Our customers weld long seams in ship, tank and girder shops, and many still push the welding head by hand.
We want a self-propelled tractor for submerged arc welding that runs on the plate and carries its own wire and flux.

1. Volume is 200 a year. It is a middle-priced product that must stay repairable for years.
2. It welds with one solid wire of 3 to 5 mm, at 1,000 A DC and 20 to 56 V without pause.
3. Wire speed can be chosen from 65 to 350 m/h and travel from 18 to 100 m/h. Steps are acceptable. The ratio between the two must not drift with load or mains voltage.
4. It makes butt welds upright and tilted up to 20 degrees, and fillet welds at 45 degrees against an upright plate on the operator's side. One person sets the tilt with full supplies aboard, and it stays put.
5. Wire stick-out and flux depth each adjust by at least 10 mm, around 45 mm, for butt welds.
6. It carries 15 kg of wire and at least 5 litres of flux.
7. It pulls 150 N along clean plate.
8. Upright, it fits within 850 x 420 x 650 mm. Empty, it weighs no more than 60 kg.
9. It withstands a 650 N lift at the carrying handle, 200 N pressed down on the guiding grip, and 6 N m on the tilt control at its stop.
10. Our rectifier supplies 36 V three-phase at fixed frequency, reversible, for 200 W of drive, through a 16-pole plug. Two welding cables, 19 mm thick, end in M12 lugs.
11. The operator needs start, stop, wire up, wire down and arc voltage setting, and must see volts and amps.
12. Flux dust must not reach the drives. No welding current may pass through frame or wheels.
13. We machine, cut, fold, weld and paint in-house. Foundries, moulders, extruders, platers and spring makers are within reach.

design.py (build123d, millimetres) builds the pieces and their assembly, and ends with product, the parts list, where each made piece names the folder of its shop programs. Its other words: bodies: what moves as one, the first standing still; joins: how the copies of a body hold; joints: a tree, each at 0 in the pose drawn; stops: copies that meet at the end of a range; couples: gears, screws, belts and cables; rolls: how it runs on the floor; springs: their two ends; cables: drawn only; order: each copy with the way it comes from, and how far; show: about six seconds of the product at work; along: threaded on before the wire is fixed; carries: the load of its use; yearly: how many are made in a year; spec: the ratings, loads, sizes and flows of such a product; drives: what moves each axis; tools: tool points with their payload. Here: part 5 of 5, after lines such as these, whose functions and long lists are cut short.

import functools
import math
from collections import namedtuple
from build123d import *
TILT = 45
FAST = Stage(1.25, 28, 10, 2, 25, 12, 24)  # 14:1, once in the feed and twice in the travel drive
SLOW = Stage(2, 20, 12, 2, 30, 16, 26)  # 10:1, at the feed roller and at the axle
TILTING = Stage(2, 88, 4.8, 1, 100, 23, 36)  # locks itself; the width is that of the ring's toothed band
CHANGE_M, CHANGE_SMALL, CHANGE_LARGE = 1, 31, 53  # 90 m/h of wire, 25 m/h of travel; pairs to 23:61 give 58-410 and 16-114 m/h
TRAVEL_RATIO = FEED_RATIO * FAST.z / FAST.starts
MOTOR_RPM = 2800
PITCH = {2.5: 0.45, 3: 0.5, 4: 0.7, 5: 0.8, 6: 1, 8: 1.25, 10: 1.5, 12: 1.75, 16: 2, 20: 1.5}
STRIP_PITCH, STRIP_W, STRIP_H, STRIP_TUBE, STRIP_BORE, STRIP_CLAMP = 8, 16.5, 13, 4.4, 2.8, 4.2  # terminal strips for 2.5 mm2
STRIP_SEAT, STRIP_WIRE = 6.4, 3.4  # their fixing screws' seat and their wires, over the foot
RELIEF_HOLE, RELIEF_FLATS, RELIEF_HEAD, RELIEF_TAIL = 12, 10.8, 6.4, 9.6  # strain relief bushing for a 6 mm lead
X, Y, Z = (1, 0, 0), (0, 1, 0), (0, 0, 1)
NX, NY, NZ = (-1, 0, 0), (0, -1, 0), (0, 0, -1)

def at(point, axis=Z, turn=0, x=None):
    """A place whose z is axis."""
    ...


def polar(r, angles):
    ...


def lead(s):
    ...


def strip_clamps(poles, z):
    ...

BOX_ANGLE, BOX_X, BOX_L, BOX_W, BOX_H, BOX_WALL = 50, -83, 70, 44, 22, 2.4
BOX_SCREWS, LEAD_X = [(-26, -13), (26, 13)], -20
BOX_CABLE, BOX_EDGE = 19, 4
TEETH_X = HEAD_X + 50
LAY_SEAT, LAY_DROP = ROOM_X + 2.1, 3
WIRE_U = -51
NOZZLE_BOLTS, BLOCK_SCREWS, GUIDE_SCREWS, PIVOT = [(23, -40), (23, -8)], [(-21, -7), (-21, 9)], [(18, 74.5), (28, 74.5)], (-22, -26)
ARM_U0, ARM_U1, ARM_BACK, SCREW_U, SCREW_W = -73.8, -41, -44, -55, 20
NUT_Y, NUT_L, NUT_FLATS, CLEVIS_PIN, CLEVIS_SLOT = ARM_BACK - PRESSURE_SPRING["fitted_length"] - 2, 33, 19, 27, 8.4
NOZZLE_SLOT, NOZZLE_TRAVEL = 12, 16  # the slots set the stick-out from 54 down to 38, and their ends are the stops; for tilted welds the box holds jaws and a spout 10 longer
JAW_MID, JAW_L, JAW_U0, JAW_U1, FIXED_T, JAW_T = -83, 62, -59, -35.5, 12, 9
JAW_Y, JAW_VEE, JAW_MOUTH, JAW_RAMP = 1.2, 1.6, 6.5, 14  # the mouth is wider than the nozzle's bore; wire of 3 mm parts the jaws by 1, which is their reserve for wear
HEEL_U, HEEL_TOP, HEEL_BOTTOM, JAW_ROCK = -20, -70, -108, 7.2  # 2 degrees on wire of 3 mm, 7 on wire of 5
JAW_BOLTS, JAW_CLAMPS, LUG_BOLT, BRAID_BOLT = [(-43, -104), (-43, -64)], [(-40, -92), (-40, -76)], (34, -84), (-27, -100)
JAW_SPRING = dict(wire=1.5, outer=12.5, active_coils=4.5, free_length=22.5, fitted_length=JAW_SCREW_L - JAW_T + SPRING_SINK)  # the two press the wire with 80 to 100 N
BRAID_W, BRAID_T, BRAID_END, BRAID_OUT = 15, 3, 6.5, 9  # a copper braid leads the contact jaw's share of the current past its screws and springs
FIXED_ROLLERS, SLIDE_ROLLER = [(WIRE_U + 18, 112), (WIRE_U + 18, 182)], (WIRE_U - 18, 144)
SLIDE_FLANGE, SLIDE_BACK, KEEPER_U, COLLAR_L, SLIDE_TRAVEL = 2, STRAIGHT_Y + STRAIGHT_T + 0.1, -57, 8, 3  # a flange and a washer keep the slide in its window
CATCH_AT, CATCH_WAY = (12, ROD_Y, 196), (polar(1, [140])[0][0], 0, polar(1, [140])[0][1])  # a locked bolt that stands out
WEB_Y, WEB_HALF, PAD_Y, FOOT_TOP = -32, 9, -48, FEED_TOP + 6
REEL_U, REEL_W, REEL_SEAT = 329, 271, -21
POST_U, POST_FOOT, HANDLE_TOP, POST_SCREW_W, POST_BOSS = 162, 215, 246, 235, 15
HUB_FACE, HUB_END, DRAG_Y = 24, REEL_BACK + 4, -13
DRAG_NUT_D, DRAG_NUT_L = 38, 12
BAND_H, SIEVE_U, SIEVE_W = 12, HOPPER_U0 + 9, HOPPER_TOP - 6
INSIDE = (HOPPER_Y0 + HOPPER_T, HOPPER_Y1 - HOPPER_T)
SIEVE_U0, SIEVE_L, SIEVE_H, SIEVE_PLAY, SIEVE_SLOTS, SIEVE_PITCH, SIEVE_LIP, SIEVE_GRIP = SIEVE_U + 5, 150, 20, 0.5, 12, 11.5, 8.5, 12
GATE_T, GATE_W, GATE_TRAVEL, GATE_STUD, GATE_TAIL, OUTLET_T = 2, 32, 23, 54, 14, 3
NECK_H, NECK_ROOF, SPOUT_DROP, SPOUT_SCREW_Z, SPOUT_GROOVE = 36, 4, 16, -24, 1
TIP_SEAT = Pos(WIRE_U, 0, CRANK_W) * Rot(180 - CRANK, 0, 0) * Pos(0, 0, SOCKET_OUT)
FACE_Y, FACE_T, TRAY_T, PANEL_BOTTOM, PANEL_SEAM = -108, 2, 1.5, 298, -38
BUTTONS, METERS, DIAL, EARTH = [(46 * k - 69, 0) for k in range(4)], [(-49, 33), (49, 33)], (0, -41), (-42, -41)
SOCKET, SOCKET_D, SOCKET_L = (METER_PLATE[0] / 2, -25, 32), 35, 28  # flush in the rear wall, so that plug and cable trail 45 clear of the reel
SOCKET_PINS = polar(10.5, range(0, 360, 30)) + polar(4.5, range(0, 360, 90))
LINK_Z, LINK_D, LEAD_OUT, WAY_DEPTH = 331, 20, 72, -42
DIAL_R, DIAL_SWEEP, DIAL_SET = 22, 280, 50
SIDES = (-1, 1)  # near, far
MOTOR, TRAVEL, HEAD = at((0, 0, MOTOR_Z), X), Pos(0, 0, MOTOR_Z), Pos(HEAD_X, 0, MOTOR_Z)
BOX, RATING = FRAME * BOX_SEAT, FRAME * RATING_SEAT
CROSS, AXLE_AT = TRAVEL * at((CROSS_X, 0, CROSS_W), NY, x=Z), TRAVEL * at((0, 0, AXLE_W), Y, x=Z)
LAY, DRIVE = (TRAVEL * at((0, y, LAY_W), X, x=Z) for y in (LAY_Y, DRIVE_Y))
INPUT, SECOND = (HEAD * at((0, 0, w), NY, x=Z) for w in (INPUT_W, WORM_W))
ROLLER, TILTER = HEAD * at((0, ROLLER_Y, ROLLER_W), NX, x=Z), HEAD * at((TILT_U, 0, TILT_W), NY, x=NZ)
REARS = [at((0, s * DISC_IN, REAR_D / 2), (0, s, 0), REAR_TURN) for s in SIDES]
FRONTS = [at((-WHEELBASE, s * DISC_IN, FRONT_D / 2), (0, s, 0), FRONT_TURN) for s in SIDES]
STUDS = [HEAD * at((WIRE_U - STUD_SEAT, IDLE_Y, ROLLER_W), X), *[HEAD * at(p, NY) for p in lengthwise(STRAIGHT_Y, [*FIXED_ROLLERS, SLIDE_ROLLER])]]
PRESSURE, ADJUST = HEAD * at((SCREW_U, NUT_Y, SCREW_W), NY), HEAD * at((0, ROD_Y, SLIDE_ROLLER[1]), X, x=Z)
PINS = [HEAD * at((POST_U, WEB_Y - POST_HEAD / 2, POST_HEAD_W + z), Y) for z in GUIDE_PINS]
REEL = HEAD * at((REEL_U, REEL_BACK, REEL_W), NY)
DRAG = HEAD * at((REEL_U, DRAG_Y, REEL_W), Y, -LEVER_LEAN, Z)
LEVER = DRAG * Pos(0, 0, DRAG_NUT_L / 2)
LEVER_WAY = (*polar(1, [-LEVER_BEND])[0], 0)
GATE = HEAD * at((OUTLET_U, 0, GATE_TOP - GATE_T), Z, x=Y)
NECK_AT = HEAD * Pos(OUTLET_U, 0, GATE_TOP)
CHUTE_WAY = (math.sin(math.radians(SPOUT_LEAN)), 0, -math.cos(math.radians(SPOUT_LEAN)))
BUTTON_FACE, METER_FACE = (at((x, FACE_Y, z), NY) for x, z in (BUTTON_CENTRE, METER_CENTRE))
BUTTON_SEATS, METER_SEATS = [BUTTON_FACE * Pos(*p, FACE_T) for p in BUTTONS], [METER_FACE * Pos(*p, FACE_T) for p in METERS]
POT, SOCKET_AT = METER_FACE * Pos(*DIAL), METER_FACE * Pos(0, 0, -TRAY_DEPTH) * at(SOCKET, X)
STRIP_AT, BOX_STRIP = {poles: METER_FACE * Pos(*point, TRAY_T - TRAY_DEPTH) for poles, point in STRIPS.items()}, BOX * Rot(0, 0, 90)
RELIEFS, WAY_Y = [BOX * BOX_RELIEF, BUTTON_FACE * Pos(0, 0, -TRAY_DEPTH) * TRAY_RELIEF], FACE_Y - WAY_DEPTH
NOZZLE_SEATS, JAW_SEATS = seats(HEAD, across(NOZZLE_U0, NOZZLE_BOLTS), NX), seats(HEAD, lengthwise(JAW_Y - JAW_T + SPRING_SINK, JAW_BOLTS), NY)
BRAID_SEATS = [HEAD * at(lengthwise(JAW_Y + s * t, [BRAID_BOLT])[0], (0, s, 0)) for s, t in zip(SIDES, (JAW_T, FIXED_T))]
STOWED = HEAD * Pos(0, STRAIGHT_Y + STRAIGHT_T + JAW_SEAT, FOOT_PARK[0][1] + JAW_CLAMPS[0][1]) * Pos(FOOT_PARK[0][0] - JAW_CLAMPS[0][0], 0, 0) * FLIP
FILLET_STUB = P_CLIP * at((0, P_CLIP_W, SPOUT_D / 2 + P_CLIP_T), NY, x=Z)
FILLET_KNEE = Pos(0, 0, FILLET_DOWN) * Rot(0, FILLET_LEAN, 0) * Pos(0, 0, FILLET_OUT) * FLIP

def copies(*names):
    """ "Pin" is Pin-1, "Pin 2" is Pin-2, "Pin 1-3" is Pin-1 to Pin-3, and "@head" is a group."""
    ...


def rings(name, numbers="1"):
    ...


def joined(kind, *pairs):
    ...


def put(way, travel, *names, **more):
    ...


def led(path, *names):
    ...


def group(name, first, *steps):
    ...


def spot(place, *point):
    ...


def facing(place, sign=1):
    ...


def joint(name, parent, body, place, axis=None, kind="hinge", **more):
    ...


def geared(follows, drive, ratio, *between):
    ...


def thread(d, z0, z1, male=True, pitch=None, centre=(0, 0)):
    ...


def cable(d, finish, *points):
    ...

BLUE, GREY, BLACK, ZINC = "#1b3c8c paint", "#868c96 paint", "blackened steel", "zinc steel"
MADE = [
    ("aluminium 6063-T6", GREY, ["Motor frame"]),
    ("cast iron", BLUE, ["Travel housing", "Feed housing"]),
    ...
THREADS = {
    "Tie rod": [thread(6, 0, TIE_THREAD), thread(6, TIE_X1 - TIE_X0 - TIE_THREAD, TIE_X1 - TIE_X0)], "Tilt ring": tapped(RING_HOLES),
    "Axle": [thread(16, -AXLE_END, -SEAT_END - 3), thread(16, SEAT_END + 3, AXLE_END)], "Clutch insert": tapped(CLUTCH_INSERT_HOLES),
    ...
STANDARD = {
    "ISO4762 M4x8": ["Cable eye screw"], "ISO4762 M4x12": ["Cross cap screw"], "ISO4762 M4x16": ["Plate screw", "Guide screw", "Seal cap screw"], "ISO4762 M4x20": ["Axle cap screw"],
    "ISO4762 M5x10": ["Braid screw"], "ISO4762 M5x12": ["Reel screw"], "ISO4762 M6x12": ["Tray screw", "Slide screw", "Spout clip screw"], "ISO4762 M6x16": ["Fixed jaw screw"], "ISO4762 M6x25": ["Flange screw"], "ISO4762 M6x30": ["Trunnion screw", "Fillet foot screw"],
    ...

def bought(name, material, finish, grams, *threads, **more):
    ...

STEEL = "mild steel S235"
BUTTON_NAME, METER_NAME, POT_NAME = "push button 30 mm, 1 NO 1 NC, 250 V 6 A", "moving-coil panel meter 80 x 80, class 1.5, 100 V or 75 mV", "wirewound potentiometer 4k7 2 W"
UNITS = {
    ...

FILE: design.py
    "Potentiometer": bought(POT_NAME, "brass C360", "steel", 22, thread(8, 0, 7, pitch=0.75)), "Potentiometer shaft": bought(POT_NAME, "brass C360", "steel", 5),
    "Potentiometer nut": bought("thin panel nut M8x0.75, hexagon 10, 2 thick, brass", "brass C360", "brass", 0.6, thread(8, 0, 2, False, 0.75)),
    "Pointer knob": bought("pointer knob 43 mm, push-on, for a 6 mm shaft", "ABS", "black plastic", 11),
    "Control socket": bought("flush push-pull panel socket, 16 poles of 2 mm, 250 V 20 A, M35", "aluminium 6061-T6", "aluminium", 60, thread(SOCKET_D, -14, 0, pitch=1.5)),
    "Socket nut": bought("thin panel nut M35x1.5, hexagon 40, 5 thick, brass", "brass C360", "brass", 18, thread(SOCKET_D, 0, 5, False, 1.5)),
    **{f"{name} strip {part}": bought(f"terminal strip, {poles} poles, 2.5 mm2, 450 V, 24 A", material, finish, round(grams * poles, 1),
                                      *[thread(2.5, z, z + length, part == "clamps", centre=(x, y)) for x, y, z in strip_clamps(poles, STRIP_WIRE + STRIP_BORE / 2) if length])
       for name, poles in (("Control", 12), ("Phase", 3))
       for part, material, finish, grams, length in (("housing", "PA6", "white plastic", 0.88, 0), ("tubes", "brass C360", "brass", 0.97, 0.62), ("clamps", STEEL, ZINC, 0.37, 4.95))}}
PIECES = {**{name: {"folder": name.lower().replace(" ", "_"), "material": material, "finish": finish, **({"threads": THREADS[name]} if name in THREADS else {})} for material, finish, names in MADE for name in names},
          **{name: {"bought": size, **({"finish": ZINC} if name in ("Flange screw", "Nozzle screw") else {})} for size, names in STANDARD.items() for name in names}, **UNITS}


def change_set(k):
    return f"{'Small' if k < 3 else 'Large'} change gear {(k - 1) % 2 + 1}", f"Gear key {k}", f"Gear washer {k}", f"Gear nut {k}"


def four(name, k):
    return f"{name} {4 * k - 3}-{4 * k}"


def strip(name, k=1):
    return [f"{name} strip {part} {k}" for part in ("housing", "tubes", "clamps")]


def idler(k):
    return f"Roller bearing outer {k}", f"Roller liner {k}", f"Wire roller {k}"


def stud(k):
    return f"Roller stud {k}", f"Roller bearing inner {k}", f"Circlip {k}"


WHEELS = {1: "near", 2: "far"}
CAPS = {"start": "Black button 1", "stop": "Stop button", "wire up": "Black button 2", "wire down": "Black button 3"}
BODIES = {
    "chassis": copies("Motor frame"),
    "rotor": copies("Motor shaft", "Rotor", "Motor bearing inner 1-2"),
    "cross shaft": copies("Cross shaft", "Left worm wheel", "Small key 1", "Wheel spacer 1", "Shaft bearing inner 1-2"),
    "lay shaft": copies("Lay shaft", "Fast worm wheel 1", "Lay key", "Lay spacer", *change_set(1)),
    "drive shaft": copies("Drive shaft", *change_set(3)),
    "axle": copies("Axle", "Slow worm wheel 1", "Large key 1-3", "Axle spacer", "Axle bearing inner 1-2", "Clutch disc 1-2", "Clutch lining 1-2", "Clutch washer 1-2"),
    **{f"{side} rear wheel": copies(*[f"Rear {part} {k}" for part in ("disc", "hub", "tyre", "face disc")], four("Rear sleeve", k), four("Rear wheel screw", k)) for k, side in WHEELS.items()},
    **{f"{side} knob": copies(f"Clutch insert {k}", f"Clutch knob {k}") for k, side in WHEELS.items()},
    **{f"{side} front wheel": copies(*[f"Front {part} {k}" for part in ("disc", "hub", "tyre", "face disc")], four("Front sleeve", k), four("Front wheel screw", k)) for k, side in WHEELS.items()},
    "head": copies(
        "Feed housing", "Head stop pin", "Trunnion", "Trunnion screw 1-4", "Shaft bearing outer 3-6", "Tail bearing outer", "Nose bearing outer", "Seal cap", "Roller seal", "Seal cap screw 1-2",
        "Grease pipe", "Grease nipple 1-2", "Trunnion nipple", "Drain plug", "Fillet foot", "Fillet tip", "Fillet foot screw 1-2", "Fillet stub", "Fillet chute", "Spout clip", "Spout clip screw", "Lock nut",
        "Cup plug 1-2", "Feed plate", "Plate dowel 3-6", "Plate screw 5-8", "Feed cover", "Feed cover screw", "Speed table", "Pivot spacer", "Pivot screw", "Pressure block", "Block screw 1-2", "Pressure rod", "Rod nut",
        "Guide bracket", "Guide bush", "Guide screw 1-2", "Nozzle insulator", "Nozzle bush 1-2", "Nozzle washer 1-2", "Nozzle disc spring 1-2", "Nozzle screw 1-2",
        "Cable clamp half 1-2", "Cable clamp cover", "Cable clamp bolt", "Straightener dowel 1-2", "Upper bracket", "Bracket washer 1-4", "Bracket bolt 1-4", "Tilt bush 1-2", "Straightener plate", "Straightener screw 1-4", *stud("2-3"), "Lock bolt", "Catch bolt", "Catch nut",
        "Grip rod", "Grip nut", "Ball knob", "Guide post", "Post screw", "Post head", "Guide pin 1-2", "Circlip 5-6", "Reel axle", "Thrust washer", "End washer", "Reel nut",
        *[f"Hopper {side} wall" for side in ("near", "far", "front", "rear")], "Hopper band 1-2", "Sieve screw 1-2", "Sieve nut 1-2", "Sieve pin", "Hopper pad", "Hopper boss 1-2", "Outlet plate", "Outlet neck",
        "Spout screw", "Hopper stay", "Stay stud", "Stay nut", "Button tray", "Meter tray", "Tray screw 1-5", "Panel post 1-9", "Post back screw 1-9", "Face screw 1-9",
        "Button plate", "Meter plate", "Button body 1-4", "Button nut 1-4", "Meter case 1-2", "Meter dial 1-2", "Meter nut 1-8", "Potentiometer", "Potentiometer nut", "Earth screw", "Earth nut",
        "Control socket", "Socket nut", *strip("Control"), *strip("Phase"), "Strip screw 1-4", "Strip nut 1-4", "Link grommet", "Strain relief 2", "Pressure spring", "Drag spring"),
    "input shaft": copies("Input shaft", "Fast worm wheel 2", "Small key 2", "Wheel spacer 2-3", "Shaft bearing inner 3", "Shaft bearing inner 5", *change_set(2)),
    "second shaft": copies("Second shaft", "Shaft bearing inner 4", "Shaft bearing inner 6", *change_set(4)),
    "feed roller": copies("Roller shaft", "Slow worm wheel 2", "Large key 4", "Roller sleeve", "Tail bearing inner", "Nose bearing inner", "Hub washer", "Roller hub", "Feed roller",
                          "Roller insulator", "Roller washer", "Roller nut"),
    "tilt worm": copies("Tilt shaft", "Tilt worm", "Tilt pin 1-2", "Tilt insert", "Tilt knob", "Brake washer", "Brake lining", "Brake spring"),
    "pressure arm": copies("Pressure arm", *stud(1)), "pressure roller": copies(*idler(1)),
    "pressure nut": copies("Pressure nut", "Handle pin", "Spring washer"), "drop handle": copies("Drop handle"),
    "adjuster": copies("Adjuster", "Thrust collar", "Collar pin"), "slide": copies("Roller slide", "Slide washer", "Slide screw", *stud(4)),
    "nozzle": copies("Nozzle", "Fixed jaw", "Fixed jaw washer 1-2", "Fixed jaw screw 1-2", "Jaw spring 1-2", "Jaw screw 1-2", "Braid end 2", "Braid screw 2", "Lug washer 1-2", "Lug bolt", "Lug nut"),
    "jaw": copies("Contact jaw", "Braid end 1", "Braid screw 1"), "spout": copies("Spout stub", "Spout chute"), "sieve": copies("Sieve"),
    **{f"{name} roller": copies(*idler(k)) for k, name in ((2, "lower"), (3, "upper"), (4, "middle"))},
    **{f"guide roller {k}": copies(f"Guide roller {k}") for k in (1, 2)},
    "reel": copies("Reel hub", "Reel drum", "Reel cover", "Reel screw 1-4"), "drag nut": copies("Drag nut", "Drag lever", "Lever nut", "Lever grip"),
    "gate": copies("Flux gate", "Gate spring", "Gate screw", "Gate washer", "Gate nut"), "voltage knob": copies("Potentiometer shaft", "Pointer knob"),
    **{f"{name} button": copies(cap) for name, cap in CAPS.items()}}

# Screws and nuts without a lock washer, lock nut or nylon insert are set with medium thread locker.
JOINS = [
    *joined("press", ("Stator", "Motor frame"), ("Stator pin", "Motor frame"), ("Rotor", "Motor shaft"), ("Motor bearing inner 1-2", "Motor shaft"), ("Motor seal 1", "Front shield"), ("Motor seal 2", "Rear shield"),
            ("Ring dowel", "Front shield"), ("Head stop pin", "Feed housing"), ("Left worm wheel", "Cross shaft"), ("Shaft bearing inner 1-2", "Cross shaft"),
            ("Fast worm wheel 2", "Input shaft"), ("Slow worm wheel 1", "Axle"), ("Cup plug 1-2", "Feed housing"), ("Grease pipe", "Feed housing"), ("Foot bush 1-2", "Travel housing"),
            ("Plate bush 1-2", "Travel plate"), ("Plate dowel 1-2", "Travel housing"), ("Plate dowel 3-6", "Feed housing"), ("End plug", "Travel plate"), ("Axle seal", "Travel housing"),
            ("Axle bearing inner 1-2", "Axle"), ("Rear hub 1-2", "Rear disc 1-2"), ("Front hub 1-2", "Front disc 1-2"), ("Shaft bearing inner 3", "Input shaft"), ("Shaft bearing inner 5", "Input shaft"),
            ("Shaft bearing inner 4", "Second shaft"), ("Shaft bearing inner 6", "Second shaft"), ("Tail bearing inner", "Roller shaft"), ("Nose bearing inner", "Roller shaft"), ("Roller seal", "Seal cap"),
            ("Roller stud 1", "Pressure arm"), ("Roller stud 2-3", "Straightener plate"), ("Roller stud 4", "Roller slide"),
            ("Handle pin", "Pressure nut"), ("Collar pin", "Adjuster"), ("Tilt bush 1-2", "Upper bracket"), ("Straightener dowel 1-2", "Upper bracket"), ("Tilt pin 1-2", "Tilt shaft"),
            ("Guide post", "Post head"), ("Guide pin 1-2", "Post head"), ("Pointer knob", "Potentiometer shaft")),
    *joined("weld", ("Hopper front wall", "Hopper near wall"), ("Hopper rear wall", "Hopper near wall"), ("Hopper far wall", "Hopper front wall"), ("Hopper far wall", "Hopper rear wall"),
            ("Hopper band 1", "Hopper near wall"), ("Hopper band 2", "Hopper far wall"), ("Hopper pad", "Hopper far wall"), ("Hopper boss 1-2", "Hopper pad"), ("Outlet plate", "Hopper rear wall"), ("Outlet plate", "Hopper front wall"),
            ("Outlet neck", "Outlet plate"), ("Spout chute", "Spout stub"), ("Fillet chute", "Fillet stub"), ("Stay stud", "Hopper rear wall"), ("Sieve pin", "Hopper rear wall"), ("Reel cover", "Reel drum")),
    *joined("glue", ("Clutch lining 1-2", "Clutch disc 1-2"), ("Speed table", "Feed cover"), ("Roller liner 1-4", "Wire roller 1-4"), ("Roller bearing outer 1-4", "Roller liner 1-4"),
            ("Guide bush", "Guide bracket"), ("Brake lining", "Brake washer"), ("Lead bush", "Motor frame"), ("Tube sleeve 1-2", "Near tube"), ("Tube sleeve 3-4", "Far tube")),
    *joined("snap", ("Strain relief 1", "Terminal box"), ("Strain relief 2", "Button tray")),
    *joined("overmould", ("Clutch knob 1-2", "Clutch insert 1-2"), ("Tilt knob", "Tilt insert")),
    *joined("clamp", *[(f"Tube clamp {(k + 1) // 2}", f"Tube sleeve {k}") for k in range(1, 5)], ("Spout clip", "Fillet stub"))]

JOINTS = [
    joint("travel", "chassis", "axle", AXLE_AT), joint("drive shaft", "chassis", "drive shaft", DRIVE), joint("lay shaft", "chassis", "lay shaft", LAY),
    joint("cross shaft", "chassis", "cross shaft", CROSS, Y), joint("rotor", "chassis", "rotor", MOTOR),
    *[joint(f"{side} clutch", "axle", f"{side} rear wheel", REARS[k - 1], Y, holds_by=copies(f"Clutch lining {k}", f"Rear disc {k}")) for k, side in WHEELS.items()],
    *[joint(f"{side} knob", "axle", f"{side} knob", REARS[k - 1], kind="screw", pitch=PITCH[16], range=[0, 2900], comes_out=True) for k, side in WHEELS.items()],
    *[joint(f"{side} front wheel", "chassis", f"{side} front wheel", FRONTS[k - 1], Y) for k, side in WHEELS.items()],
    joint("tilt", "chassis", "head", MOTOR * Pos(0, 0, TEETH_X), range=[-TILT, TILT]), joint("tilt knob", "head", "tilt worm", TILTER, Y, range=[-TILT * TILTING.z, TILT * TILTING.z], holds_by=copies("Brake lining", "Upper bracket")),
    joint("input shaft", "head", "input shaft", INPUT, Y), joint("second shaft", "head", "second shaft", SECOND, Y), joint("feed", "head", "feed roller", ROLLER, X),
    joint("pressure arm", "head", "pressure arm", HEAD * Pos(WIRE_U, *PIVOT), X, range=[0, 3]), joint("pressure roller", "pressure arm", "pressure roller", STUDS[0]),
    joint("pressure nut", "head", "pressure nut", PRESSURE, Y, "screw", pitch=PITCH[8], range=[-720, 360], after={"drop handle": -90}),
    joint("drop handle", "pressure nut", "drop handle", PRESSURE * Pos(0, 0, CLEVIS_PIN), X, range=[-193, 15], holds_by="hand"),

    joint("adjuster", "head", "adjuster", ADJUST), joint("straightener", "head", "slide", ADJUST * Pos(0, 0, SLIDE_ROLLER[0]), kind="slide", range=[-SLIDE_TRAVEL, SLIDE_TRAVEL]),
    joint("stick-out", "head", "nozzle", NOZZLE_SEATS[0], NZ, "slide", range=[-NOZZLE_TRAVEL / 2, NOZZLE_TRAVEL / 2], holds_by=copies("Nozzle bush 1", "Nozzle")),
    joint("contact jaw", "nozzle", "jaw", HEAD * Pos(HEEL_U, JAW_Y, (HEEL_TOP + HEEL_BOTTOM) / 2), Z, range=[0, JAW_ROCK], holds_by="load"),
    *[joint(f"{name} roller", parent, f"{name} roller", place) for name, parent, place in zip(("lower", "upper", "middle"), ("head", "head", "slide"), STUDS[1:])],
    *[joint(f"guide roller {k}", "head", f"guide roller {k}", PINS[k - 1]) for k in (1, 2)],
    joint("reel", "head", "reel", REEL, Y, holds_by=copies("Thrust washer", "Reel hub")),
    joint("reel drag", "head", "drag nut", DRAG, kind="screw", pitch=PITCH[20], range=[-960, 720], holds_by=copies("Drag nut", "Drag spring")),
    joint("flux gate", "head", "gate", GATE, X, "slide", range=[0, GATE_TRAVEL], holds_by=copies("Flux gate", "Outlet plate")),
    joint("flux depth", "head", "spout", NECK_AT, NZ, "slide", range=[0, SPOUT_DROP], holds_by=copies("Spout screw", "Spout stub")),
    joint("sieve", "head", "sieve", HEAD * Pos(SIEVE_U0 + SIEVE_L / 2, sum(INSIDE) / 2, SIEVE_W), Z, "slide", range=[0, SIEVE_H + 5], loose=True),
    joint("voltage", "head", "voltage knob", POT, range=[90 - DIAL_SWEEP / 2 - DIAL_SET, 90 + DIAL_SWEEP / 2 - DIAL_SET], holds_by=copies("Potentiometer shaft", "Potentiometer")),
    *[joint(name, "head", f"{name} button", seat, Y, "slide", range=[0, 4]) for name, seat in zip(CAPS, BUTTON_SEATS)]]
COUPLES = [
    geared("drive shaft", "travel", -SLOW.z / SLOW.starts, "Drive shaft", "Slow worm wheel 1"),
    geared("lay shaft", "drive shaft", -CHANGE_LARGE / CHANGE_SMALL, "Small change gear 1", "Large change gear 1"),
    geared("cross shaft", "lay shaft", FAST.z / FAST.starts, "Cross shaft", "Fast worm wheel 1"),
    geared("rotor", "cross shaft", FAST.z / FAST.starts, "Motor shaft", "Left worm wheel"),
    geared("input shaft", "rotor", -FAST.starts / FAST.z, "Fast worm wheel 2", "Motor shaft"),
    geared("second shaft", "input shaft", -CHANGE_SMALL / CHANGE_LARGE, "Large change gear 2", "Small change gear 2"),
    geared("feed", "second shaft", -SLOW.starts / SLOW.z, "Slow worm wheel 2", "Second shaft"),
    geared("tilt", "tilt knob", -1 / TILTING.z, "Tilt ring", "Tilt worm"),
    geared("adjuster", "straightener", -360 / PITCH[8], "Adjuster", "Roller slide"),
    {"follows": "pressure roller", "drive": "feed", "between": copies("Wire roller 1", "Feed roller"), "friction": True}]


def screwed(place, amount):
    return {"lead": amount, "at": spot(place)}


def on_lever(way):
    return spot(Location((0, 0, 0), LEVER.orientation), *way)


def change_steps(k, way):
    gear, key, washer, nut = change_set(k)
    return [put(way, 30, gear), put(way, 20, washer), put(way, 20, nut)]


def roller_steps(k, way):
    return [group(f"roller {k}", f"Wire roller {k}", put(way, 12, f"Roller liner {k}"), put(way, 12, *rings("Roller", k))),
            put(way, 12, f"Roller stud {k}"), put(way, 15, f"@roller {k}"), put(way, 8, f"Circlip {k}")]


def wheel_steps(k, out, inward):
    return [
        put(Z, 10, f"Large key {2 * k - 1}"), group(f"clutch {k}", f"Clutch disc {k}", put(out, 10, f"Clutch lining {k}")), put(out, 80, f"@clutch {k}"),
        group(f"rear wheel {k}", f"Rear disc {k}", put(out, 10, f"Rear hub {k}"), put(out, 35, f"Rear tyre {k}"), put(out, 25, four("Rear sleeve", k)),
              put(out, 10, f"Rear face disc {k}"), put(out, 35, four("Rear wheel screw", k))),
        put(out, 60, f"@rear wheel {k}"), put(out, 25, f"Clutch washer {k}"), group(f"knob {k}", f"Clutch insert {k}", put(out, 30, f"Clutch knob {k}")), put(out, 25, f"@knob {k}"),
        group(f"front wheel {k}", f"Front disc {k}", put(out, 10, f"Front hub {k}"), put(out, 35, f"Front tyre {k}"), put(out, 25, four("Front sleeve", k)),
              put(out, 10, f"Front face disc {k}"), put(inward, 35, four("Front wheel screw", k))),
        put(out, 50, f"Wheel collar {2 * k - 1}"), put(NZ, 20, f"Collar screw {2 * k - 1}"), put(out, 45, f"@front wheel {k}"), put(out, 15, f"Wheel collar {2 * k}"), put(NZ, 20, f"Collar screw {2 * k}")]


ORDER = [
    # motor, with the cases of both reducers
    group("rotor", "Motor shaft", put(NX, 200, "Rotor"), put(NX, 115, *rings("Motor", 1)), put(X, 90, *rings("Motor", 2))),
    group("front shield", "Front shield", put(NX, 15, "Motor seal 1"), put(NX, 15, "Ring dowel")), group("rear shield", "Rear shield", put(X, 15, "Motor seal 2")),
    group("roller shaft", "Roller shaft", put(Z, 10, "Large key 4")), group("seal cap", "Seal cap", put(NX, 12, "Roller seal")),
    # A throated wheel can't pass along its own axis under a worm, so each reducer takes its fast wheel first, and the motor's worms are screwed into them.
    group("input shaft", "Input shaft", put(Z, 8, "Small key 2"), put(NY, 70, "Fast worm wheel 2"), put(NY, 60, "Wheel spacer 2"), put(NY, 50, "Wheel spacer 3"), put(Y, 12, *rings("Shaft", 3))),
    group("feed case", "Feed housing", put(NY, 95, *rings("Shaft", 4)), put(NX, 70, *rings("Tail")), put(NX, 60, "Roller sleeve"), put(NY, 80, "Slow worm wheel 2"), put(NX, 70, "@roller shaft"), put(NX, 55, *rings("Nose")),
          put(NX, 50, "@seal cap"), put(NX, 25, "Seal cap screw 1-2"), put(NY, 95, "Second shaft", **screwed(SECOND, lead(SLOW))), put(NY, 95, "@input shaft"),
          put(NY, 35, *rings("Shaft", "5-6")), put(NY, 15, "Plate dowel 3-4"), put(NY, 35, "Feed plate"), put(NY, 25, "Plate screw 5-8"),
          put(X, 10, "Cup plug 1"), put(Y, 15, "Cup plug 2"), put(Y, 55, "Grease pipe"), put(Y, 10, "Grease nipple 1-2", "Trunnion nipple", "Drain plug"),
          put(Z, 15, "Plate dowel 5-6"), put(X, 20, "Head stop pin"), put(X, 20, "Tilt ring"), put(X, 45, "Trunnion"), put(X, 50, "Trunnion screw 1-4"), put(X, 15, "@front shield")),
    group("cross shaft", "Cross shaft", put(Z, 8, "Small key 1"), put(Y, 40, "Left worm wheel"), put(Y, 25, "Wheel spacer 1"), put(Y, 12, *rings("Shaft", 1)), put(NY, 12, *rings("Shaft", 2))),
    group("travel case", "Travel housing", put(X, 65, "Foot bush 1"), put(X, 120, "Foot bush 2"), put(NY, 45, "Axle seal"), put(X, 15, "Plate dowel 1-2"),
          put(Y, 100, "@cross shaft"), put(Y, 20, "Cross cap"), put(Y, 15, "Cross cap screw 1-3")),
    {"put": copies("Motor frame")}, put(facing(BOX), 15, "Lead bush"), put(X, 100, "Stator"), put(facing(BOX), 15, "Stator pin"),
    put(X, 10, "@rear shield"), put(X, 115, "@travel case"), put(X, 85, "Flange screw 1-4"),
    put(NX, 200, "@rotor", **screwed(MOTOR, -lead(FAST))), put(NX, 125, "@feed case", **screwed(MOTOR, lead(FAST))),
    put(X, 180, "Tie rod 1-3"), put(X, 15, "Tie rod nut 1-3"),
    put(facing(BOX), 10, *strip("Phase", 2)), put(facing(BOX), 20, "Strip screw 5-6"),
    group("terminal box", "Terminal box", put(facing(BOX), 15, "Strain relief 1")), put(facing(BOX), 30, "@terminal box"), put(facing(BOX), 35, "Box screw 1-2"),
    put(facing(RATING), 10, "Rating plate"), put(facing(RATING), 10, "Rating plate screw 1-2"),
    # travel reducer
    put(X, 55, "Lay spacer"), led([(0, 0, -LAY_DROP), (45, 0, 0)], "Fast worm wheel 1"), group("lay shaft", "Lay shaft", put(Z, 8, "Lay key")), put(X, 65, "@lay shaft"),
    group("axle", "Axle", put(Z, 10, "Large key 2"), put(NY, 110, "Slow worm wheel 1"), put(NY, 95, "Axle spacer")), put(NY, 280, "@axle"),
    put(NY, 90, "Axle cap"), put(NY, 25, "Axle cap screw 1-3"), put(NY, 85, *rings("Axle", 1)), put(Y, 85, *rings("Axle", 2)), put(X, 120, "Drive shaft", **screwed(DRIVE, lead(SLOW))),
    group("travel plate", "Travel plate", put(NX, 15, "Plate bush 1-2"), put(X, 12, "End plug")), put(X, 40, "@travel plate"), put(X, 25, "Plate screw 1-4"),
    put(Z, 8, "Gear key 1", "Gear key 3"), *change_steps(1, X), *change_steps(3, X), put(X, 30, "Travel cover"), put(X, 35, "Travel cover screw 1-2"),
    put(NZ, 10, "Cable eye"), put(NZ, 12, "Cable eye screw 1-2"), put(NY, 15, "Bonding bolt"), put(Y, 15, "Bonding nut"), put(Z, 12, "Grease cup 1-2"),
    # chassis and wheels
    put(NZ, 10, "Cross bar"), put(NZ, 40, "Cross bar screw 1-3"), put(NY, 10, "Tube clamp 1"), put(Y, 10, "Tube clamp 2"),
    put(NY, 10, "Clamp washer 5-6"), put(NY, 45, "Rail bolt 1-2"), put(Y, 10, "Clamp washer 7-8"), put(Y, 45, "Rail bolt 3-4"),
    group("near tube", "Near tube", put(X, 155, "Tube sleeve 1"), put(X, 95, "Tube sleeve 2")), group("far tube", "Far tube", put(X, 115, "Tube sleeve 3"), put(X, 55, "Tube sleeve 4")),
    put(NX, 160, "@near tube"), put(NX, 120, "@far tube"), put(NY, 10, "Clamp washer 1-4"), put(NY, 35, "Clamp bolt 1-4"), *wheel_steps(1, NY, Y), *wheel_steps(2, Y, NY),
    # feed reducer
    led([(0, 0, 2.5), (0, -30, 0)], "Gear key 2", "Gear key 4"), *change_steps(2, NY), *change_steps(4, NY),
    group("feed cover", "Feed cover", put(NY, 10, "Speed table")), put(NY, 35, "@feed cover"), put(NY, 40, "Feed cover screw"),
    # wire path
    put(NX, 45, "Nozzle insulator"), put(NX, 40, "Hub washer"), put(NX, 35, "Roller hub"), put(NX, 35, "Feed roller"),
    put(NX, 20, "Roller insulator"), put(NX, 20, "Roller washer"), put(NX, 20, "Roller nut"),
    group("guide", "Guide bracket", put(Z, 20, "Guide bush")), put(NX, 50, "@guide"), put(NX, 45, "Guide screw 1-2"),
    group("nozzle", "Nozzle", put(NY, 25, "Fixed jaw"), put(NY, 20, "Fixed jaw washer 1-2"), put(NY, 30, "Fixed jaw screw 1-2"), put(NY, 25, "Contact jaw"), put(NY, 10, "Jaw spring 1-2"), put(NY, 35, "Jaw screw 1-2"),
          put(NY, 10, "Braid end 1"), put(NY, 15, "Braid screw 1"), put(Y, 10, "Braid end 2"), put(Y, 15, "Braid screw 2"),
          put(NX, 10, "Lug washer 1"), put(NX, 60, "Lug bolt"), put(X, 25, "Lug washer 2"), put(X, 25, "Lug nut")),
    put(NX, 70, "@nozzle"), put(NX, 35, "Nozzle bush 1-2"), put(NX, 20, "Nozzle washer 1-2"), put(NX, 20, "Nozzle disc spring 1-2"), put(NX, 55, "Nozzle screw 1-2"),
    group("block", "Pressure block", put(NY, 15, "Pressure rod"), put(NY, 60, "Rod nut")), put(NX, 45, "@block"), put(NX, 50, "Block screw 1"), put(NX, 10, "Hopper stay"), put(NX, 50, "Block screw 2"),
    group("arm", "Pressure arm", *roller_steps(1, X)), put(NX, 50, "Pivot spacer"), put(NY, 70, "@arm"), put(NX, 60, "Pivot screw"),
    put(NY, 45, "Pressure spring"), put(NY, 15, "Spring washer"), group("pressure nut", "Pressure nut", put(NY, 15, "Drop handle"), put(X, 20, "Handle pin")), put(NY, 15, "@pressure nut"),
    # upper bracket, straightener, post and reel
    group("tilt knob", "Tilt insert", put(NY, 25, "Tilt knob")), group("brake", "Brake washer", put(Y, 10, "Brake lining")),
    group("bracket", "Upper bracket", led([(0, 15, 0), (0, 0, -40)], "Tilt bush 1"), led([(0, -15, 0), (0, 0, -40)], "Tilt bush 2"), put(NZ, 40, "Tilt worm"), put(NY, 105, "Tilt shaft"),
          put(NZ, 30, "Tilt pin 1"), put(NY, 50, "@brake"), put(NY, 45, "Brake spring"), put(NY, 25, "@tilt knob"), put(NZ, 50, "Tilt pin 2"), put(Y, 15, "Straightener dowel 1-2")),
    put(Z, 30, "@bracket"), put(Z, 10, "Bracket washer 1-4"), put(Z, 20, "Bracket bolt 1-4"),
    group("slide", "Roller slide", *roller_steps(4, NY)), group("catch", "Catch bolt", put([-v for v in CATCH_WAY], 17, "Catch nut")), group("lock", "Lock bolt", put(X, 25, "Lock nut")),
    group("straightener", "Straightener plate", *roller_steps(2, NY), *roller_steps(3, NY), put(NY, 20, "@slide"), put(Y, 10, "Slide washer"), put(Y, 15, "Slide screw"),
          put(Y, 20, "Thrust collar"), put(NX, 65, "Adjuster"), put(Y, 20, "Collar pin"), put(NX, 25, "@lock"), put(CATCH_WAY, 11, "@catch"), put(Y, 25, "Grip nut"), put(NX, 50, "Grip rod"), put(NX, 25, "Ball knob")),
    led([(0, 9, 0), (0, 0, 170)], "@straightener"), put(Y, 35, "Straightener screw 1-2"),
    put(Y, 15, "Cable clamp half 1"), put(Y, 15, "Cable clamp half 2"), put(Y, 10, "Cable clamp cover"), put(Y, 60, "Cable clamp bolt"),
    group("post", "Guide post", put(Z, 15, "Post head"), put(NY, 35, "Guide pin 1-2"), put(Y, 20, "Guide roller 1-2"), put(Y, 8, "Circlip 5-6")), put(Z, 40, "@post"), put(NY, 15, "Post screw"),
    put(Y, 25, "Reel axle"), group("lever", "Drag lever", put(on_lever(NX), 15, "Lever nut"), put(on_lever(LEVER_WAY), 15, "Lever grip")), group("drag nut", "Drag nut", put(on_lever(X), 12, "@lever")),
    put(Y, 105, "@drag nut"), put(Y, 95, "Drag spring"), put(Y, 70, "Thrust washer"),
    group("reel", "Reel drum", put(NY, 90, "Reel hub"), put(Y, 15, "Reel screw 1-4"), put(NY, 20, "Reel cover")), put(Y, 110, "@reel"), put(Y, 20, "End washer"), put(Y, 20, "Reel nut"),
    # hopper
    group("spout", "Spout stub", put(CHUTE_WAY, 20, "Spout chute")),
    group("rear wall", "Hopper rear wall", put(X, 20, "Stay stud"), put(NX, 20, "Sieve pin")),
    group("hopper", "Hopper near wall", put(NX, 20, "Hopper front wall"), put(X, 20, "@rear wall"), put(Y, 20, "Hopper far wall"), put(NY, 80, "Hopper band 1"), put(Y, 80, "Hopper band 2"),
          put(Y, 10, "Hopper pad"), put(Y, 20, "Hopper boss 1-2"), put(NZ, 10, "Outlet plate"), put(NZ, 10, "Outlet neck"), put(NX, 75, "Flux gate"),
          put(Z, 10, "Gate washer"), put(Z, 10, "Gate spring"), put(Z, 22, "Gate screw"), put(NZ, 10, "Gate nut"),
          put(NY, 15, "Sieve screw 1"), put(Y, 15, "Sieve screw 2"), led([(0, 12, 0), (0, 0, 20)], "Sieve nut 1"), led([(0, -12, 0), (0, 0, 20)], "Sieve nut 2")),
    put(NX, 260, "@hopper"), put(Y, 35, "Straightener screw 3-4"), led([(10, 0, 0), (0, -100, 0)], "Stay nut"), led([(0, 0, -34), (-150, 0, 0)], "@spout"), put(NX, 8, "Spout screw"), put(Z, 25, "Sieve"),
    # fillet set
    group("fillet nozzle", "Fillet foot", put(facing(STOWED * TIP_SEAT), 15, "Fillet tip")), put(Y, 30, "@fillet nozzle"), put(Y, 35, "Fillet foot screw 1-2"),
    group("fillet spout", "Fillet stub", put(facing(FILLET_STUB * FILLET_KNEE, -1), 20, "Fillet chute"), put(NZ, 25, "Spout clip")), put(Y, 30, "@fillet spout"), put(Y, 15, "Spout clip screw"),
    # panel
    group("button tray", "Button tray", put(NY, 65, "Panel post 1-5"), put(Y, 12, "Post back screw 1-5"), put(NZ, 15, "Strain relief 2")),
    group("meter tray", "Meter tray", put(NY, 65, "Panel post 6-9"), put(Y, 12, "Post back screw 6-9"), put(X, 35, "Control socket"), led([(-35, 0, 0), (0, -60, 0)], "Socket nut"), put(NY, 65, *strip("Control")), put(NY, 65, *strip("Phase")),
          put(NY, 70, "Strip screw 1-4"), put(Y, 10, "Strip nut 1-4")),
    put(NY, 70, "@button tray"), put(NY, 70, "@meter tray"), put(NY, 75, "Tray screw 1-5"), led([(8, 0, 0), (0, -60, 0)], "Link grommet"),
    group("buttons", "Button plate", put(NY, 50, "Button body 1-4", *CAPS.values()), put(Y, 50, "Button nut 1-4")),
    group("meters", "Meter plate", put(NY, 45, "Meter case 1-2", "Meter dial 1-2"), put(Y, 45, "Meter nut 1-8"), put(Y, 25, "Potentiometer", "Potentiometer shaft"), put(NY, 20, "Potentiometer nut"),
          put(NY, 20, "Pointer knob"), put(NY, 15, "Earth screw"), put(Y, 15, "Earth nut")),
    put(NY, 50, "@buttons"), put(NY, 50, "@meters"), put(NY, 12, "Face screw 1-9")]


def terminal(k, side=1, poles=12):
    """Where a wire leaves way k of a strip in the meter tray, upward or downward."""
    return "head", spot(STRIP_AT[poles], STRIP_PITCH * (k - (poles - 1) / 2), side * STRIP_W / 2, STRIP_WIRE), (0, 0, side)


def arriving(point):
    return *point[:2], tuple(-v for v in point[2])


def behind(seat, x, y, z):
    return "head", spot(seat, x, y, z), Y


def socket_pin(k):
    return "head", spot(SOCKET_AT, *SOCKET_PINS[k], -SOCKET_L), NX


def from_socket(pin, k, poles, d, colour):
    """Down past the strips, and up into way k of one."""
    end = arriving(terminal(k, -1, poles))
    return cable(d, colour, socket_pin(pin), ("head", (122 + 2.4 * (pin % 4), -78 - 2.4 * (pin // 4), 334), NZ), ("head", (end[1][0], -66, 307), Y), end)


def to_button(k, lane):
    """Through the link grommet to the lower terminal of button k, or, for lane 0, to the upper one of the last button."""
    y, z = polar(5.5, [40 + 25 * lane])[0]
    x, _, end = spot(BUTTON_SEATS[k], 0, -8 if lane else 8, 0)
    over = [("head", (PANEL_SEAM + dx, WAY_Y + y, LINK_Z + z), NX) for dx in (8, -6)]
    return cable(1.4, "blue plastic", terminal(lane), ("head", (60, WAY_Y + y, 356 + z), NX), *over, ("head", (x + 12, -54.5, 322 + 3 * lane if lane else end), NX), ("head", (x, FACE_Y - FACE_T + 43, end), NY))


def in_box(x, y, z, way):
    return "chassis", spot(BOX, x, y, z), spot(Location((0, 0, 0), BOX.orientation), *way)


SHEATH_END, SHEATH_CORES = at((20, -62, 361), X), polar(1.2, (0, 120, 240))  # the sheath is stripped above the phase strip, and each core goes to its own way
MOTOR_LEAD = [("head", spot(SHEATH_END), NX), *[("head", (PANEL_SEAM + dx, WAY_Y + 2, LINK_Z - 2), NX) for dx in (8, -8)],
              *[("head", spot(RELIEFS[1], 0, 0, z), NZ) for z in (-RELIEF_TAIL, RELIEF_HEAD)], ("head", (-56, -40, 266), (0.5, 0.85, -0.1)), ("head", (-28, 10, 262), (0.3, 0.95, 0)),
              ("head", (-17, 72, 268), (0, 0.95, 0.3)), ("head", (-41, 102, 280), NX), *[in_box(BOX_CABLE, 0, BOX_H + z, NZ) for z in (RELIEF_HEAD + 20, RELIEF_HEAD, -RELIEF_TAIL)]]
CONTROL_COLOURS = ["blue plastic"] * 5 + ["red plastic", "black plastic"] * 2 + ["white plastic"] * 3  # common, four buttons, arc volts, shunt, potentiometer
CABLES = [
    cable(6, "#cfcfc8 plastic", *MOTOR_LEAD),
    *[cable(2, "brown plastic", terminal(k, 1, 3), ("head", spot(SHEATH_END, *core), NX)) for k, core in enumerate(SHEATH_CORES)],
    *[cable(2, "brown plastic", in_box(BOX_CABLE, k, BOX_H - RELIEF_TAIL, (0, 0.3 * k, -1)), in_box(STRIP_W / 2, STRIP_PITCH * k, STRIP_WIRE, NX)) for k in (-1, 0, 1)],
    *[cable(1.6, "brown plastic", in_box(-STRIP_W / 2, STRIP_PITCH * k, STRIP_WIRE, NX), in_box(LEAD_X, 2 * k, -2.5, NZ), in_box(LEAD_X, 2 * k, -16, NZ)) for k in (-1, 0, 1)],
    *[from_socket(k, k, 12, 1.4, colour) for k, colour in enumerate(CONTROL_COLOURS)], *[from_socket(12 + k, k, 3, 2, "brown plastic") for k in range(3)],
    to_button(3, 0), *[to_button(k, k + 1) for k in range(4)],
    *[cable(1.4, "blue plastic", behind(a, 0, 8, -43), arriving(behind(b, 0, 8, -43))) for a, b in zip(BUTTON_SEATS, BUTTON_SEATS[1:])],
    *[cable(1.4, CONTROL_COLOURS[5 + k], terminal(5 + 2 * m + k), ("head", spot(seat, x, -25, -45 - 3 * k), Z), ("head", spot(seat, x, 0, -38), (0, -0.7, 0.7)))
      for m, seat in enumerate(METER_SEATS) for k, x in enumerate((-15, 15))],
    *[cable(1.4, CONTROL_COLOURS[9], terminal(9 + k), ("head", (128, -56, 350 + 2 * k), NX), ("head", (102 - 2 * k, -84, 338), (0, -0.7, -0.7)), ("head", (86, -100, 315 - 2 * k), NX),
             ("head", spot(POT, x, -18, -7.6), Z)) for k, x in enumerate((6, 0, -6))],
    cable(BRAID_T, "copper", ("jaw", spot(BRAID_SEATS[0], BRAID_OUT, 0, BRAID_T / 2), X), ("nozzle", spot(HEAD, BRAID_BOLT[0] + BRAID_OUT + 16, JAW_Y + (FIXED_T - JAW_T) / 2, BRAID_BOLT[1]), Y),
          ("nozzle", spot(BRAID_SEATS[1], BRAID_OUT, 0, BRAID_T / 2), NX)),
    cable(2, "green plastic", socket_pin(15), arriving(behind(METER_FACE, *EARTH, -8)))]

product = {
    "name": "Submerged arc welding tractor",
    "yearly": 200,
    "pieces": PIECES,
    "bodies": BODIES,
    "joins": JOINS,
    "joints": JOINTS,
    "couples": COUPLES,
    "stops": [{"joint": "tilt", "at": s * TILT, "between": copies("Head stop pin", "Tilt ring")} for s in SIDES],
    "springs": [{"copy": "Pressure spring-1", "from": ["pressure arm", spot(HEAD, SCREW_U, ARM_BACK, SCREW_W)], "to": ["pressure nut", spot(PRESSURE, 0, 0, -2)]},
                {"copy": "Drag spring-1", "from": ["drag nut", spot(DRAG, 0, 0, DRAG_NUT_L)], "to": ["head", spot(HEAD, REEL_U, HUB_FACE - 3, REEL_W)]},
                *[{"copy": f"Jaw spring-{k}", "from": ["jaw", spot(seat)], "to": ["nozzle", spot(seat, 0, 0, JAW_SPRING["fitted_length"])]} for k, seat in enumerate(JAW_SEATS, 1)]],
    "rolls": {"along": list(X), "wheels": [["travel", "Rear tyre-1"], ["travel", "Rear tyre-2"], ["near front wheel", "Front tyre-1"], ["far front wheel", "Front tyre-2"]], "driven_by": "travel"},
    # The last worm wheel sets the rating; the tyres slip at about 20 N m. The same motor drives the feed roller, through the couples.
    "drives": [{"joint": "travel", "by": copies("Stator", "Rotor"), "rated": 20, "peak": 40, "speed": round(6 * MOTOR_RPM / TRAVEL_RATIO, 1)}],
    # The jaws weld up to 25 degrees of tilt, and the fillet set at 45. From 33 to 42 degrees a chassis tube lies in the wire's line, and the head passes with the wire drawn back;
    # the tubes are insulated from the chassis and the work.
    "tools": [{"on": "Fixed jaw-1", "at": spot(HEAD, WIRE_U, 0, JAW_MID - JAW_L / 2), "payload_kg": 2}],
    # A full cassette holds 15 kg of wire, and a full hopper 8 kg of flux.
    "carries": [{"on": ["Reel drum-1"], "newtons": 150}, {"on": ["Hopper front wall-1", "Hopper near wall-1"], "newtons": 80}],
    # The rectifier's control unit stands apart with the fuses and the motor's overload relay, and feeds the control socket; the panel is wired point to point from the terminal strips.
    # 36 V three-phase, 6 A (18 A at the start): the unit's reversing contactor to the stator, by the pale lead of 3 x 1.5 mm2.
    # 36 V, 0.5 A: the four buttons to the unit's relays, by the blue wires; the stop button drops the motor contactor, then the welding current.
    # 10 V, 2 mA: the potentiometer sets the arc voltage, by the white wires. Arc volts and the shunt's 75 mV: the meters, by the red and black wires.
    # 20 to 56 V, 1000 A: the welding cables, through the twin clamp to their M12 lugs on the lug bolt; laminate parts nozzle, rollers, reel and tubes from the chassis.
    "cables": CABLES,
    "order": ORDER,
    "show": [{"move": {"start": 4}, "seconds": 0.3}, {"move": {"start": 0, "tilt knob": 25 * TILTING.z}, "seconds": 1.5}, {"move": {"tilt knob": 0}, "seconds": 1.2},
             {"move": {"travel": -120, "reel": 200}, "seconds": 3, "steady": True}],
    "spec": {"size": [770, 380, 565], "grams": 46000, "volts": 36, "watts": 200,
             "loads": [{"on": "Ball knob-1", "newtons": 200, "way": list(NZ)}, {"joint": "tilt knob", "newton_metres": 6},
                       {"on": "Upper bracket-1", "newtons": 650, "way": list(Z), "at": spot(HEAD, 102, WEB_Y, HANDLE_TOP - 11)}]},
}
